Pathology laboratories need a single-use hinged tissue cassette: a small perforated box with a lid that carries one biopsy specimen through processing. A technician marks it, loads it with forceps and shuts it with one hand. It then passes through water, formalin, ethanol, xylene and molten paraffin, and must sink in each bath by itself. The specimen must stay inside, even if the hinge cracks on the way.

After processing, the lid is removed for good, by hand and without a tool. The base then becomes the back of the wax block. It sits in a steel embedding mould with a recess of 41.5 x 29 mm, is gripped by its ends in a microtome clamp, and stays in the archive with its number legible. The number is printed with the lid open, on a sloping face at one end.

The maker is a plastics moulder. Its tools for this ware open along one straight line, with no side movements, and there is no labour for assembly.

| Need | Target or limit |
|---|---|
| Yearly volume | 20 million |
| Base outline once the lid is off | 41 x 28.5 mm, each within 0.3 |
| Height, shut | 7.5 mm at most |
| Largest specimen, lying flat | 25 x 22 x 4 mm |
| Fragments held back | All above 1.2 mm |
| Open area over the specimen space, top and bottom | At least 20% each |
| Printing face | 35 degrees to the base, within 1; flat area at least 25 x 6 mm |
| Hottest bath | 65 C |
| Force to latch and to unlatch | 5 to 15 N |
| Clamp force on the ends | 60 N |
| Mass, empty | 4 g at most |

## Design

**What the brief asks of the box**

The cassette has two lives. First it is a cage that must stay shut in hot solvent. Then its base alone is a precise block holder. Whatever the lid leaves behind counts in the 41 mm length, so the hinge is a matter of outline as well as movement. The loads are the latch force, the tearing of the lid and 60 N of clamp force along the base.

**1. One piece, folded on its own straps**

A pin hinge needs 20 million pins and someone to fit them. With a 1 mm pin and 0.8 mm of plastic round it, its knuckles would also take 2.6 mm of the length and stay on the clamped end. Thin moulded straps leave a stub of only 0.9 mm. Base, straps and lid are therefore one moulding, made open and flat.

The length divides into 0.9 stub, 1.1 rear wall, 30.4 chamber, 2.8 ledge and 5.8 for the printing face in plan: 41.0 mm.

**2. Acetal, although polypropylene folds better**

Polypropylene is the usual choice for a moulded hinge, but at 0.90 g/cm³ it floats in water and formalin. Acetal, at 1.41, sinks. The piece weighs 3.4 g and displaces 2.4 ml, which leaves 1.0 g of weight in water. That is enough even with 0.5 ml of air caught under the hollow nose. Acetal also withstands the listed baths at 65 C. The price is a hinge material that stretches only about 30% before it breaks.

**3. A long, plain hinge land**

- The straps are 0.25 mm thick over a land of 1.65 mm. Shut, that land makes half a turn at a mean radius of 0.525 mm, so the outer skin stretches 0.125 / 0.525 = 24% if the bend is even.
- A land half as long would stretch 48% and crack. A strap 0.4 mm thick on the same land would stretch 38%. So there is no score line, and the strap stays thin.
- V notches at the sides narrow the web from 26.3 to 21.6 mm at mid-land. A 4.7 mm gap in the lid half ends on the same line, leaving two straps of 8.45 mm. This sets where the web folds and where it tears.
- The stub lies 0.4 mm below the wall tops.

**4. A second hold at the rear**

A cracked hinge must not free the specimen. A claw on the lid, 4.1 mm wide and 2.3 mm deep, swings under a bar formed in the rear wall. Claw and bar are curved about the hinge with 0.1 mm between them, so nothing has to bend. Shut, the toe reaches 0.4 mm under the bar.

The bar is formed through an opening in the floor. A 2.3 mm sill round that opening ends level with the claw's foot, which leaves only gaps smaller than a pore. The pocket for the toe is blind, so the rear wall still holds wax to its brim.

**5. A latch outside the chamber, facing inward**

The hook passes through a slot in the ledge, so the opening that forms its catch does not breach the chamber. The barb points toward the chamber and overlaps the catch by 0.40 mm.

- Pressure from inside bows the lid up and turns the hook further under the catch. A barb facing the other way would be released by the same push, and would have only 0.4 mm of ledge to hold on to.
- Lifting the tab, which lies beyond the hook, curls the lid the other way and tips the barb off.
- The entry ramp is at 35 degrees to the way in and the holding face at 75.
- Two lugs on the lid stand 0.1 mm behind the front wall. They limit forward sliding, so the overlap never falls below 0.30 mm. They also keep the claw under its bar.

**6. Pores and seam**

The pores are 1 mm square at the inner face and 0.97 mm at the outer. With the same 0.84 mm bars, 0.5 mm pores would open only (0.5 / 1.34)² = 14% of the grid, below the limit. Pores of 1.5 mm would pass fragments that must stay.

The floor has 216 pores, because the gate pad and the sill each take the place of four. The lid has 224. Its pitch is 1.80 mm against the floor's 1.84, which leaves room for a rim about 0.8 mm thick. The rim reaches 1.3 mm down inside the walls with 0.15 mm of play and closes the seam, except for an 8 mm break at the rear for the claw, where the lid only rests on the wall.

**7. Nose and printing face**

The 35 degree face runs down from the ledge. A solid nose would add about 0.7 g and break the mass limit, and it would sink as it cooled and spoil the printing. The nose is therefore a 1 mm skin, hollow below, with two ribs. The slope also leaves finger room under the lift tab.

**Making it**

One injection moulding does everything. At about 10 s a shot, sixteen cavities need 20 million / 16 x 10 s = 3,500 hours a year. The process asks for these things:

- Walls near 1 mm and 1 degree of draft.
- Undercuts in line with an opening. Steel from the outer half passes through the lid's two windows to form barb and claw, and through the base to form catch and lock bar. No slides are needed.
- Pores made by posts on the inner half, so they widen toward the chamber and help to key the wax.
- A hot point gate under the middle of the floor. A 0.4 mm dome restores the thickness that the 0.3 mm gate dimple takes, and wider centre bars lead the melt outward.
- Ejector seats on the inner side, eight on the base and six on the lid, none on the printing face.
- Spark-textured steel for a matt printing face.

No parts are bought in.

**Order of assembly**

1. Mould, cool and eject flat.
2. Check by camera for blocked pores and short hooks.
3. Fold and latch samples to check the forces.
4. Pack flat. The user makes the first fold.

**Check against the brief**

| Target | Verdict |
|---|---|
| 20 million a year | Met with sixteen cavities at the assumed 10 s |
| Outline 41 x 28.5 mm | To be tested: 41.05 x 28.5 with the stub, if it tears on the notch line; that leaves 0.45 and 0.5 mm of room in the mould recess |
| Height 7.5 mm | Met: 6.6 |
| Specimen 25 x 22 x 4 mm | Met: 27.5 x 24.8 clear, 4.2 deep over the dome |
| Fragments above 1.2 mm | Met for compact fragments: the pores, at 0.97, are the largest way out; a thin sliver can still pass end on, so the buyer must say whether 1.2 mm means thickness or length; length would need pores finer than the thinnest sliver to be held, and finer bars |
| Open area 20% | Met: about 25% at the pores' narrow end, floor and lid |
| Printing face | Met: 35 degrees, about 27.7 x 6.9 mm flat; that the number stays legible after the solvents isn't shown, and an ink must be chosen and tried on moulded faces |
| 65 C baths | Material suitable; latch hold when hot to be tested |
| Latch forces 5 to 15 N | To be tested; estimated at 10 to shut and 9 to open; shutting with one hand belongs in the same test |
| Clamp 60 N | To be tested; 60 N / 22 mm² = 3 MPa on average through floor and sides, but the rear jaw meets the thin stub first, high above the floor, and the wall behind the lock pocket is only 0.46 mm at its thinnest above the rounded bottom edge; the bending this causes must be worked out before release |
| Mass 4 g | Met: 3.4 |
| Lid off by hand | To be tested; estimated at 30 N at the corner tab, tearing the straps from one edge; an even pull would need about 250 N |

**Weak spots**

- The hinge has little margin, 24% stretch against 30%, and less at mid-land, where notches and gap narrow the web to 16.9 mm and draw the fold. The stretch there must be worked out; if it passes 30%, the notches must be shallower or the grade tougher. Moulded samples must prove it.
- The lid fills only through the straps, a section of 16.9 x 0.25 = 4.2 mm², so the shot needs high pressure. A filling calculation must show that it suffices before steel is cut.
- A 30 N tear is firm for someone who does it all day. Narrower straps would ease it but choke the lid's filling. Their width stays open until that calculation is done and the buyer has named a bearable force.
- Shut, the tab hangs over one end of the printing face and hides part of the number from above. The buyer must say whether the number can keep to the free part; if not, the tab must be narrower.
- Strong acid decalcifiers attack acetal in time and are outside this duty.

design.py (build123d, millimetres) builds the pieces and their assembly, and ends with product, the parts list, where each made piece names the folder of its shop programs. Its other words: bodies: what moves as one, the first standing still; holds_by: the pair that keeps a setting, or hand, or load; stops: copies that meet at the end of a range; order: each copy with the way it comes from, and how far; show: about six seconds of the product at work; limbs: a latch, tab or flap that bends as part of its piece; yearly: how many are made in a year; spec: the ratings, loads, sizes and flows of such a product.

FILE: design.py
"""Hinged biopsy cassette: base, hinge and lid are one acetal moulding, made flat and then folded."""

from math import cos, pi, radians, sin, tan

from build123d import *


# Base; with what the tear leaves of its hinge, it has the trade outline that microtome clamps, wax moulds and baskets take
TRADE_L, LENGTH, WIDTH, HEIGHT = 41, 40.2, 28.5, 5.6
WALL, CHAMBER_WALL, REAR_WALL, CORNER, EDGE, INSIDE_R, DRAFT = 1, 0.85, 1.1, 0.8, 0.3, 0.25, 1
CHAMBER_L, CHAMBER_W = 30.4, WIDTH - 2 * CHAMBER_WALL
MIDDLE, FRONT = REAR_WALL + CHAMBER_L / 2, REAR_WALL + CHAMBER_L
LEDGE_END, SLOPE = 34.3, 35
HOLLOW_L, HOLLOW_W, RIB, RIB_Y = 6.8, 26.4, 1.05, 7  # the nose is hollow and ribbed
LEAN = tan(radians(DRAFT))

# Pore grids: four fields each, parted by wider bars; on the inside the long bars stand proud
PORE, ROWS, COLUMNS, CROSS_BAR, LONG_BAR, RELIEF = 1, 8, 7, 1.35, 1.25, 0.05
FLOOR_PITCH = 1.84
LID_PITCH = 1.8  # 0.04 closer than the floor's, so that the rim can be 0.8 thick instead of 0.5 to 0.6
PAD, DOME_D, DOME_H = 4.8, 2.7, 0.4
DIMPLE_D, DIMPLE_H, GATE_D = 2.4, 0.3, 1.3  # point gate under the dome

# Ejector seats: on the centre bars of both grids, the rear wall, the ledge, the lid's front border and the tab
EJECTOR_D, EJECTOR_X, EJECTOR_Y, MARK_Y, MARK = 1.3, 9.4, 6.6, 7, 0.05
REAR_MARK_X, REAR_MARK_Y, TAB_MARK_X, TAB_MARK_Y, TAB_MARK_D = 0.35, 4.7, 33.7, -10.6, 3.3

# Hinge: two straps that yield when folded; a V notch in each sets the line on which they fold and, at the end, tear
OPEN = 46
HINGE_X, HINGE_W, HINGE_GAP, ROOT_W = -0.1, 21.6, 4.7, 26.3
WEB, FOLD_R, WEB_RAMP, ROOT_L = 0.25, 0.4, 0.6, 1.1  # thickness, inside radius and run-out; shut, the skin stretches 24%
MID_R, TURN = FOLD_R + WEB / 2, 180 - OPEN
LAND = pi * MID_R  # half a turn of strap when shut; part open, the same length bows wider
BOW_R = LAND / radians(TURN)
PIVOT_X = HINGE_X - (BOW_R - MID_R) * tan(radians(TURN / 2))

# Lid, drawn shut
LID_REAR, LID_FRONT, LID_EDGE = 0.15, 34.2, 0.7
RIM_H, RIM_PLAY, RIM_GAP = 1.3, 0.15, 8
LUG_W, LUG_H, LUG_Y, LUG_TIP, LUG_RAMP, LUG_PLAY = 3, 2.1, 10.3, 0.45, 0.7, 0.1
TAB_ROOT, TAB_STEP, TAB_GRIP, TAB_END = 31.2, 35.8, 36.8, 39.7
TAB_W, TAB_NECK, TAB_TIP, TAB_R, GRIP_H = 9.4, 6.3, 4, 0.6, 0.4

# Front latch: a push from inside locks the barb; lifting the tab curls the lid's front and tips the hook off its catch
SLOT_X, SLOT_L, SLOT_W, NOTCH_L = 32.7, 1.2, 5.5, 0.35
HOOK_W, HOOK_T, HOOK_PLAY, WINDOW_L, WINDOW_W = 3.9, 0.85, 0.05, 1.1, 4.4
CATCH_H, CATCH_L, NOTCH_H, HOOK_H, HOOK_TIP = 2, 0.45, 1, 3.15, 0.5  # catch, depth of the hook and its taper
BARB, BARB_LAND, LEAD_IN, LEAD_OUT = 0.45, 0.2, 35, 75  # the barb, and its faces' angles to the way in
GUSSET_W, GUSSET_H, GUSSET_T = 5.1, 1.2, 0.7  # the hook's root reaches past the ends of its window
HOOK_X, THROAT = SLOT_X + HOOK_PLAY, CATCH_H + HOOK_PLAY
CREST = THROAT + BARB / tan(radians(LEAD_OUT)) + BARB_LAND

# Hinge lock: a claw on the lid swings round a bar of the rear wall, into a blind pocket
PORT_END, PORT_L, PORT_W, CLAW_W = 2.2, 1.05, 5.3, 4.1
POCKET_L, POCKET_W = 0.6, 4.6  # the wall stays closed behind the pocket, and holds the wax to its brim
SILL_L, SILL_W = 1.9, 7.3
CLAW_PLAY, CLAW_WRAP, CLAW_H = 0.1, 45, 2.3  # claw and bar are curved about the hinge
SILL_H = HEIGHT - WALL - CLAW_H
BAR_R = REAR_WALL - PIVOT_X
CLAW_R = BAR_R + CLAW_PLAY

TOP = Plane.XY.offset(HEIGHT)
PRINT_FACE = Plane((LEDGE_END, 0, HEIGHT), z_dir=(sin(radians(SLOPE)), 0, cos(radians(SLOPE))))
PIVOT, BOW = Vector(PIVOT_X, 0, HEIGHT), Vector(HINGE_X, 0, HEIGHT - MID_R + BOW_R)
FROM_REAR = (Align.MIN, Align.CENTER)

# Where the lid lies: folded over, or flat as it leaves the mould
FOLDED = Pos(PIVOT) * Rot(Y=-OPEN) * Pos(-PIVOT)
FLAT = Pos(2 * HINGE_X - LAND, 0, 2 * HEIGHT) * Rot(Y=180)


def grid(pitch):
    """The pores' rows and columns about the chamber's middle, and the grid's length and width."""
    xs, ys = ([side * ((bar + PORE) / 2 + i * pitch) for side in (-1, 1) for i in range(count)]
              for bar, count in ((CROSS_BAR, ROWS), (LONG_BAR, COLUMNS)))
    return xs, ys, 2 * max(xs) + PORE, 2 * max(ys) + PORE


def pore():
    """One pore, under the inner face at z = 0; it widens toward the chamber, which anchors the wax."""
    with BuildPart() as part:
        with BuildSketch(Plane.XY.offset(-RELIEF)):
            Rectangle(PORE, PORE)
        extrude(amount=-WALL, taper=DRAFT)
    return part.part


def ejector_pads():
    """Four round seats on the centre bars of a grid whose inner face is at z = 0."""
    with BuildPart() as pads:
        with BuildSketch(Plane.XY.offset(-RELIEF)), Locations((-EJECTOR_X, 0), (EJECTOR_X, 0), (0, -EJECTOR_Y), (0, EJECTOR_Y)):
            Circle(EJECTOR_D / 2)
        extrude(amount=RELIEF + MARK)
    return pads.part


def hinge_root(side):
    """The wedge by which the straps run out into base (side -1) or lid (side 1)."""
    profile = ((0, FOLD_R), (WEB_RAMP, 0), (ROOT_L, 0), (ROOT_L, WALL), (WEB_RAMP, WALL), (0, FOLD_R + WEB))
    with BuildPart() as root:
        with BuildSketch(Plane.XZ):
            Polygon([(HINGE_X + x, HEIGHT + side * z) for x, z in profile], align=None)
        extrude(amount=ROOT_W / 2, both=True)
    return root.part


def straps(flat):
    """The web from lid to base, narrowest at the notches' points; the gap that parts it in two ends on that line."""
    with BuildPart() as web:
        for side in (1, -1):
            for out in (0, 0.25, 0.5, 0.75, 1):
                run = (1 + side * out) / 2
                along = Pos(X=-LAND * run) if flat else Rot(Y=TURN * run)
                with BuildSketch(Pos(BOW) * along * Pos(Z=-BOW_R) * Plane.YZ.location):
                    Rectangle(HINGE_W + (ROOT_W - HINGE_W) * out, WEB)
            loft(ruled=flat)
            if side == 1:
                Box(LENGTH, HINGE_GAP, LENGTH, mode=Mode.SUBTRACT)
    return web.part


def rear_port():
    """The opening in the floor, and the pocket in the rear wall that is formed through it, up to the lock bar."""
    with BuildPart() as port:
        for length, width, height in ((PORT_L, PORT_W, WALL + SILL_H), (PORT_L + POCKET_L, POCKET_W, HEIGHT)):
            with BuildSketch(), Locations((PORT_END - length, 0)):
                Rectangle(length, width, align=FROM_REAR)
            extrude(amount=height, taper=DRAFT)
        with Locations(PIVOT):
            Cylinder(BAR_R, WIDTH, rotation=(90, 0, 0), mode=Mode.SUBTRACT)
    return port.part


def latch_slot():
    """The slot in the ledge, and under it the groove in the front wall whose roof is the catch."""
    with BuildPart() as slot:
        for depth, back in ((0, 0), (CATCH_H, CATCH_L + CATCH_H * LEAN)):
            with BuildSketch(TOP.offset(-depth)), Locations((SLOT_X - back, 0)):
                Rectangle(SLOT_L, SLOT_W + 2 * depth * LEAN, align=FROM_REAR)
            extrude(amount=depth - HEIGHT, taper=-DRAFT)
    return slot.part


def finger(x, width, *profile):
    """A hook or lug under the lid, from its side profile about x; both flanks have draft."""
    with BuildPart() as part:
        with BuildSketch(Plane.XZ), Locations((x, HEIGHT)):
            Polygon(*profile, align=None)
        extrude(amount=width, both=True)
        with BuildSketch(TOP):
            Rectangle(2 * LENGTH, width)
        extrude(amount=-HEIGHT, taper=DRAFT, mode=Mode.INTERSECT)
    return part.part


def base():
    xs, ys, grid_l, _ = grid(FLOOR_PITCH)
    pin, pads = pore(), ejector_pads()
    with BuildPart() as hollow:
        with BuildSketch(TOP.offset(-WALL)), Locations((FRONT + CHAMBER_WALL, 0)):
            Rectangle(HOLLOW_L, HOLLOW_W, align=FROM_REAR)
            with Locations((0, -RIB_Y), (0, RIB_Y)):
                Rectangle(LENGTH, RIB, mode=Mode.SUBTRACT)
        extrude(amount=WALL - HEIGHT, taper=-DRAFT)
        split(bisect_by=PRINT_FACE.offset(-WALL), keep=Keep.BOTTOM)
        fillet(hollow.edges() - hollow.edges().group_by(Axis.Z)[0], INSIDE_R)
    with BuildPart() as part:
        # Body with its print face
        with BuildSketch(TOP):
            RectangleRounded(LENGTH, WIDTH, CORNER, align=FROM_REAR)
        extrude(amount=-HEIGHT, taper=DRAFT)
        split(bisect_by=PRINT_FACE, keep=Keep.BOTTOM)
        upper = part.faces().filter_by(lambda f: f.normal_at().Z > 0.5)
        outline = upper.edges().filter_by(lambda e: abs(e.center().X - LEDGE_END) > EDGE)
        fillet(outline + part.faces().sort_by(Axis.Z)[0].edges(), EDGE)
        add(hinge_root(-1))
        add(hollow, mode=Mode.SUBTRACT)
        # Chamber, and the relief between the floor's long bars
        with BuildSketch(TOP), Locations((MIDDLE, 0)):
            Rectangle(CHAMBER_L, CHAMBER_W)
        extrude(amount=WALL - HEIGHT, taper=DRAFT, mode=Mode.SUBTRACT)
        fillet(part.edges(Select.LAST).group_by(Axis.Z)[0], INSIDE_R)
        with Locations([(MIDDLE, y, WALL) for y in ys]):
            Box(grid_l, PORE, 2 * RELIEF, mode=Mode.SUBTRACT)
        # Gate pad with its dome, dimple and gate scar
        with Locations((MIDDLE, 0, WALL - RELIEF / 2)):
            Box(PAD, PAD, RELIEF)
        with BuildSketch(Plane.XZ):
            with BuildLine():
                TangentArc((MIDDLE, WALL + DOME_H), (MIDDLE + DOME_D / 2, WALL), tangent=(1, 0))
                Polyline((MIDDLE + DOME_D / 2, WALL), (MIDDLE, WALL), (MIDDLE, WALL + DOME_H))
            make_face()
        revolve(axis=Axis((MIDDLE, 0, 0), (0, 0, 1)))
        with Locations((MIDDLE, 0, DIMPLE_H / 2)):
            Cone(DIMPLE_D / 2, DIMPLE_D / 2 - DIMPLE_H, DIMPLE_H, mode=Mode.SUBTRACT)
            Cylinder(GATE_D / 2, DIMPLE_H)
        # Ejector pads on the floor, and ejector marks on ledge and rear wall
        with Locations((MIDDLE, 0, WALL)):
            add(pads)
        for x, y in (((FRONT + LEDGE_END) / 2, MARK_Y), (REAR_MARK_X, REAR_MARK_Y)):
            with Locations((x, -y, HEIGHT), (x, y, HEIGHT)):
                Cylinder(EJECTOR_D / 2, 2 * MARK, mode=Mode.SUBTRACT)
        # Catch: the front wall steps forward beside the slot
        with BuildSketch(TOP), Locations((SLOT_X, 0)):
            Rectangle(SLOT_L, SLOT_W)
        extrude(amount=-CATCH_H, taper=DRAFT)
        add(latch_slot(), mode=Mode.SUBTRACT)
        with BuildSketch(TOP), Locations((FRONT, 0)):
            Rectangle(2 * NOTCH_L, SLOT_W)
        extrude(amount=-NOTCH_H, taper=DRAFT, mode=Mode.SUBTRACT)
        # Rear port; its sill and the claw keep the specimen in
        with BuildSketch(Plane.XY.offset(WALL - RELIEF)), Locations((REAR_WALL / 2, 0)):
            Rectangle(SILL_L + REAR_WALL / 2, SILL_W, align=FROM_REAR)
        extrude(amount=SILL_H + RELIEF, taper=DRAFT)
        add(rear_port(), mode=Mode.SUBTRACT)
        # Pores, except in the pad and the sill
        solid = lambda x, y: max(abs(x), abs(y)) < PAD / 2 or (x == min(xs) and abs(y) < SILL_W / 2)
        with Locations([(MIDDLE + x, y, WALL) for x in xs for y in ys if not solid(x, y)]):
            add(pin, mode=Mode.SUBTRACT)
    return part.part


def lid():
    xs, ys, grid_l, grid_w = grid(LID_PITCH)
    pin, pads = pore(), ejector_pads()
    near = -WIDTH / 2
    with BuildPart() as tab:
        with BuildSketch(TOP) as plan:
            Polygon((TAB_ROOT, near), (TAB_END, near), (TAB_END, near + TAB_TIP), (TAB_STEP, near + TAB_NECK),
                    (TAB_STEP, near + TAB_W), (TAB_ROOT, near + TAB_W), align=None)
            fillet(plan.vertices().filter_by(lambda v: v.X > LID_FRONT), TAB_R)
        extrude(amount=WALL)
        with BuildSketch(TOP):
            add(plan.sketch_local)
            split(bisect_by=Plane.YZ.offset(TAB_GRIP))
        extrude(amount=-GRIP_H)
        levels = tab.edges().group_by(Axis.Z)
        fillet(levels[0] + levels[-1], EDGE)
    with BuildPart() as rim:  # it stands inside the walls and closes the seam
        with BuildSketch(TOP), Locations((MIDDLE, 0)):
            RectangleRounded(CHAMBER_L - 2 * RIM_PLAY, CHAMBER_W - 2 * RIM_PLAY, CORNER)
            with Locations((-grid_l / 2, 0)):
                Rectangle(RIM_GAP, RIM_GAP, mode=Mode.SUBTRACT)
        extrude(amount=-RIM_H, taper=DRAFT)
        fillet(rim.edges().group_by(Axis.Z)[0], EDGE)
        with BuildSketch(TOP), Locations((MIDDLE, 0)):
            Rectangle(grid_l, grid_w)
        extrude(amount=-RIM_H, taper=-DRAFT, mode=Mode.SUBTRACT)
    # Two lugs lead the rim in, and keep the lid from sliding forward off its hooks
    lug_t = (CHAMBER_L - grid_l) / 2 - LUG_PLAY
    lug = finger(MIDDLE + grid_l / 2, LUG_W, (0, 0), (LUG_H * LEAN, -LUG_H), (LUG_TIP, -LUG_H),
                 (lug_t - (LUG_H - LUG_RAMP) * LEAN, LUG_RAMP - LUG_H), (lug_t, 0))
    stem = -THROAT * LEAN
    nose = stem - BARB + (HOOK_H - CREST) * tan(radians(LEAD_IN))
    hook = finger(HOOK_X, HOOK_W, (0, 0), (stem, -THROAT), (stem - BARB, BARB_LAND - CREST), (stem - BARB, -CREST),
                  (nose, -HOOK_H), (HOOK_TIP, -HOOK_H), (HOOK_T, 0))
    back = MIDDLE - grid_l / 2 - PIVOT_X
    with BuildPart() as claw:
        add(finger(PIVOT_X, CLAW_W, (0, 0), (CLAW_H / tan(radians(CLAW_WRAP)), -CLAW_H), (back - CLAW_H * LEAN, -CLAW_H), (back, 0)))
        with Locations(PIVOT):
            Cylinder(CLAW_R, WIDTH, rotation=(90, 0, 0), mode=Mode.SUBTRACT)
    with BuildPart() as part:
        # Plate, the relief between its long bars, and its ejector seats
        with BuildSketch(TOP), Locations((LID_REAR, 0)):
            RectangleRounded(LID_FRONT - LID_REAR, WIDTH, CORNER, align=FROM_REAR)
        extrude(amount=WALL)
        fillet(part.edges().group_by(Axis.Z)[-1], LID_EDGE)
        add([tab.part, rim.part, hinge_root(1)])
        with Locations([(MIDDLE, y, HEIGHT) for y in ys]):
            Box(grid_l, PORE, 2 * RELIEF, mode=Mode.SUBTRACT)
        with Locations(Location((MIDDLE, 0, HEIGHT), (180, 0, 0))):
            add(pads)
        for x, y, d in (((FRONT + LID_FRONT) / 2, MARK_Y, EJECTOR_D), (TAB_MARK_X, TAB_MARK_Y, TAB_MARK_D)):
            with Locations((x, y, HEIGHT)):
                Cylinder(d / 2, 2 * MARK, mode=Mode.SUBTRACT)
        # Windows through which the barb and the claw are formed
        with BuildSketch(TOP):
            with Locations((HOOK_X - WINDOW_L / 2, 0)):
                RectangleRounded(WINDOW_L, WINDOW_W, INSIDE_R)
            with Locations((PIVOT_X, 0)):
                RectangleRounded(2 * CLAW_R, HINGE_GAP, INSIDE_R)
        extrude(amount=WALL, taper=-DRAFT, mode=Mode.SUBTRACT)
        # Lugs, lock claw, and latch hook with its gussets
        with Locations((0, -LUG_Y), (0, LUG_Y)):
            add(lug)
        add([claw.part, hook])
        with BuildSketch(Plane.YZ.offset(HOOK_X)), Locations((0, HEIGHT)):
            Polygon((-GUSSET_W / 2, 0), (-HOOK_W / 2, -GUSSET_H), (HOOK_W / 2, -GUSSET_H), (GUSSET_W / 2, 0), align=None)
        extrude(amount=GUSSET_T)
        # Pores
        with Locations([Location((MIDDLE + x, y, HEIGHT), (180, 0, 0)) for x in xs for y in ys]):
            add(pin, mode=Mode.SUBTRACT)
    return part.part


def make_cassette(flat=False):
    """Base and lid on their two straps: folded over, or flat as moulded."""
    with BuildPart() as cassette:
        add([base(), straps(flat), (FLAT if flat else FOLDED) * lid()])
    return cassette.part


if __name__ == "__main__":
    assembly = Compound(children=[
        Location() * make_cassette(),  # Cassette-1
    ])

SHUT, WIDE = -OPEN, TURN
TAB = list((FOLDED * Pos((TAB_GRIP + TAB_END) / 2, (TAB_TIP - WIDTH) / 2, HEIGHT + WALL / 2)).position)
THUMB = list((FOLDED * Pos(FRONT - 2, 0, HEIGHT + WALL)).position)
BY_TAB = {"grip": "Cassette-1", "at": TAB, "hold": "Cassette-1", "source": "worked"}
BY_SIDES = {"grip": "Cassette-1", "at": [MIDDLE, -WIDTH / 2, HEIGHT / 2], "source": "worked"}
STRAPS = "yielding of the hinge straps"
LATCH = ["lid", "Cassette-1"]  # barb and catch; the hook springs 0.4 aside as part of the lid, with no joint of its own

product = {
    "name": "Hinged biopsy cassette",
    "yearly": 20_000_000,
    # The grade is a general-purpose moulding copolymer that stretches about 30%, with pink masterbatch
    "pieces": {"Cassette": {"folder": "cassette", "material": "acetal (POM)", "finish": "#fba0a8 plastic"}},
    "bodies": {"base": ["Cassette-1"]},
    # The straps yield instead of springing back, so the lid stays about where it is put; their bow is taken as one axis
    "limbs": [{"name": "lid", "of": "Cassette-1", "box": [[-3 * WALL, -WIDTH, HEIGHT + 0.01], [LENGTH, WIDTH, LENGTH]],
               "at": list(PIVOT), "axis": [0, -1, 0], "range": [SHUT, WIDE], "holds_by": LATCH}],
    "stops": [{"joint": "lid", "at": SHUT, "between": ["lid", "Cassette-1"]}],
    "order": [{"put": ["Cassette-1"]}],
    "show": [{"move": {"lid": WIDE}, "seconds": 1.5}, {"move": {"lid": SHUT + 5}, "seconds": 2}, {"move": {"lid": SHUT}, "seconds": 1},
             {"move": {"lid": 0}, "seconds": 1.5}],
    "spec": {
        "size": [TRADE_L, WIDTH, None], "grams": 3.4, "mates": [],
        "wetted": ["Cassette-1"], "meets": ["water", "formalin", "ethanol", "xylene", "paraffin"], "range_c": [-10, 65],
        "acts": [
            {"act": "swing lid open", "joint": "lid", "from": 0, "to": WIDE, **BY_TAB, "by": [STRAPS], "curve": [[0, 0], [20, 0.4], [WIDE, 0.45]]},
            {"act": "snap lid shut", "joint": "lid", "from": WIDE, "to": SHUT, **BY_TAB, "at": THUMB, "by": [STRAPS, LATCH],
             "curve": [[WIDE, 0], [WIDE - 20, 0.6], [SHUT + 4.9, 0.6], [SHUT + 4.1, 10], [SHUT + 3.9, 2.1], [SHUT + 0.2, 2.5], [SHUT + 0.1, 0.6], [SHUT, 10]]},
            {"act": "lift", "mate": "bench", "from": 0, "to": 50, **BY_SIDES, "by": ["weight"], "curve": [[0, 0.03], [50, 0.03]]},
            {"act": "unlatch lid", "joint": "lid", "from": SHUT, "to": 0, **BY_TAB, "by": [STRAPS, LATCH],
             "curve": [[SHUT, 0], [SHUT + 4.7, 9], [SHUT + 5.2, 0.1], [SHUT + 20, 0.4], [0, 0.45]]},
            {"act": "tear off lid", "mate": "its own base", "from": 0, "to": 10, **BY_TAB, "source": "estimated", "by": ["tearing of the hinge straps"],
             "curve": [[0, 0], [2, 30], [4, 7], [6, 5], [8, 0], [10, 0]]},
            {"act": "seat on wax mould", "mate": "embedding base mould", "from": 0, "to": 3, **BY_SIDES, "source": "estimated", "by": ["molten wax"],
             "curve": [[0, 0], [2.8, 0.1], [3, 1]]},
            {"act": "seat in microtome", "mate": "microtome cassette clamp", "from": 0, "to": 5, **BY_SIDES, "source": "estimated",
             "by": ["rubbing on the opened jaws"], "curve": [[0, 0], [4.8, 0.5], [5, 3]]},
        ],
    },
}
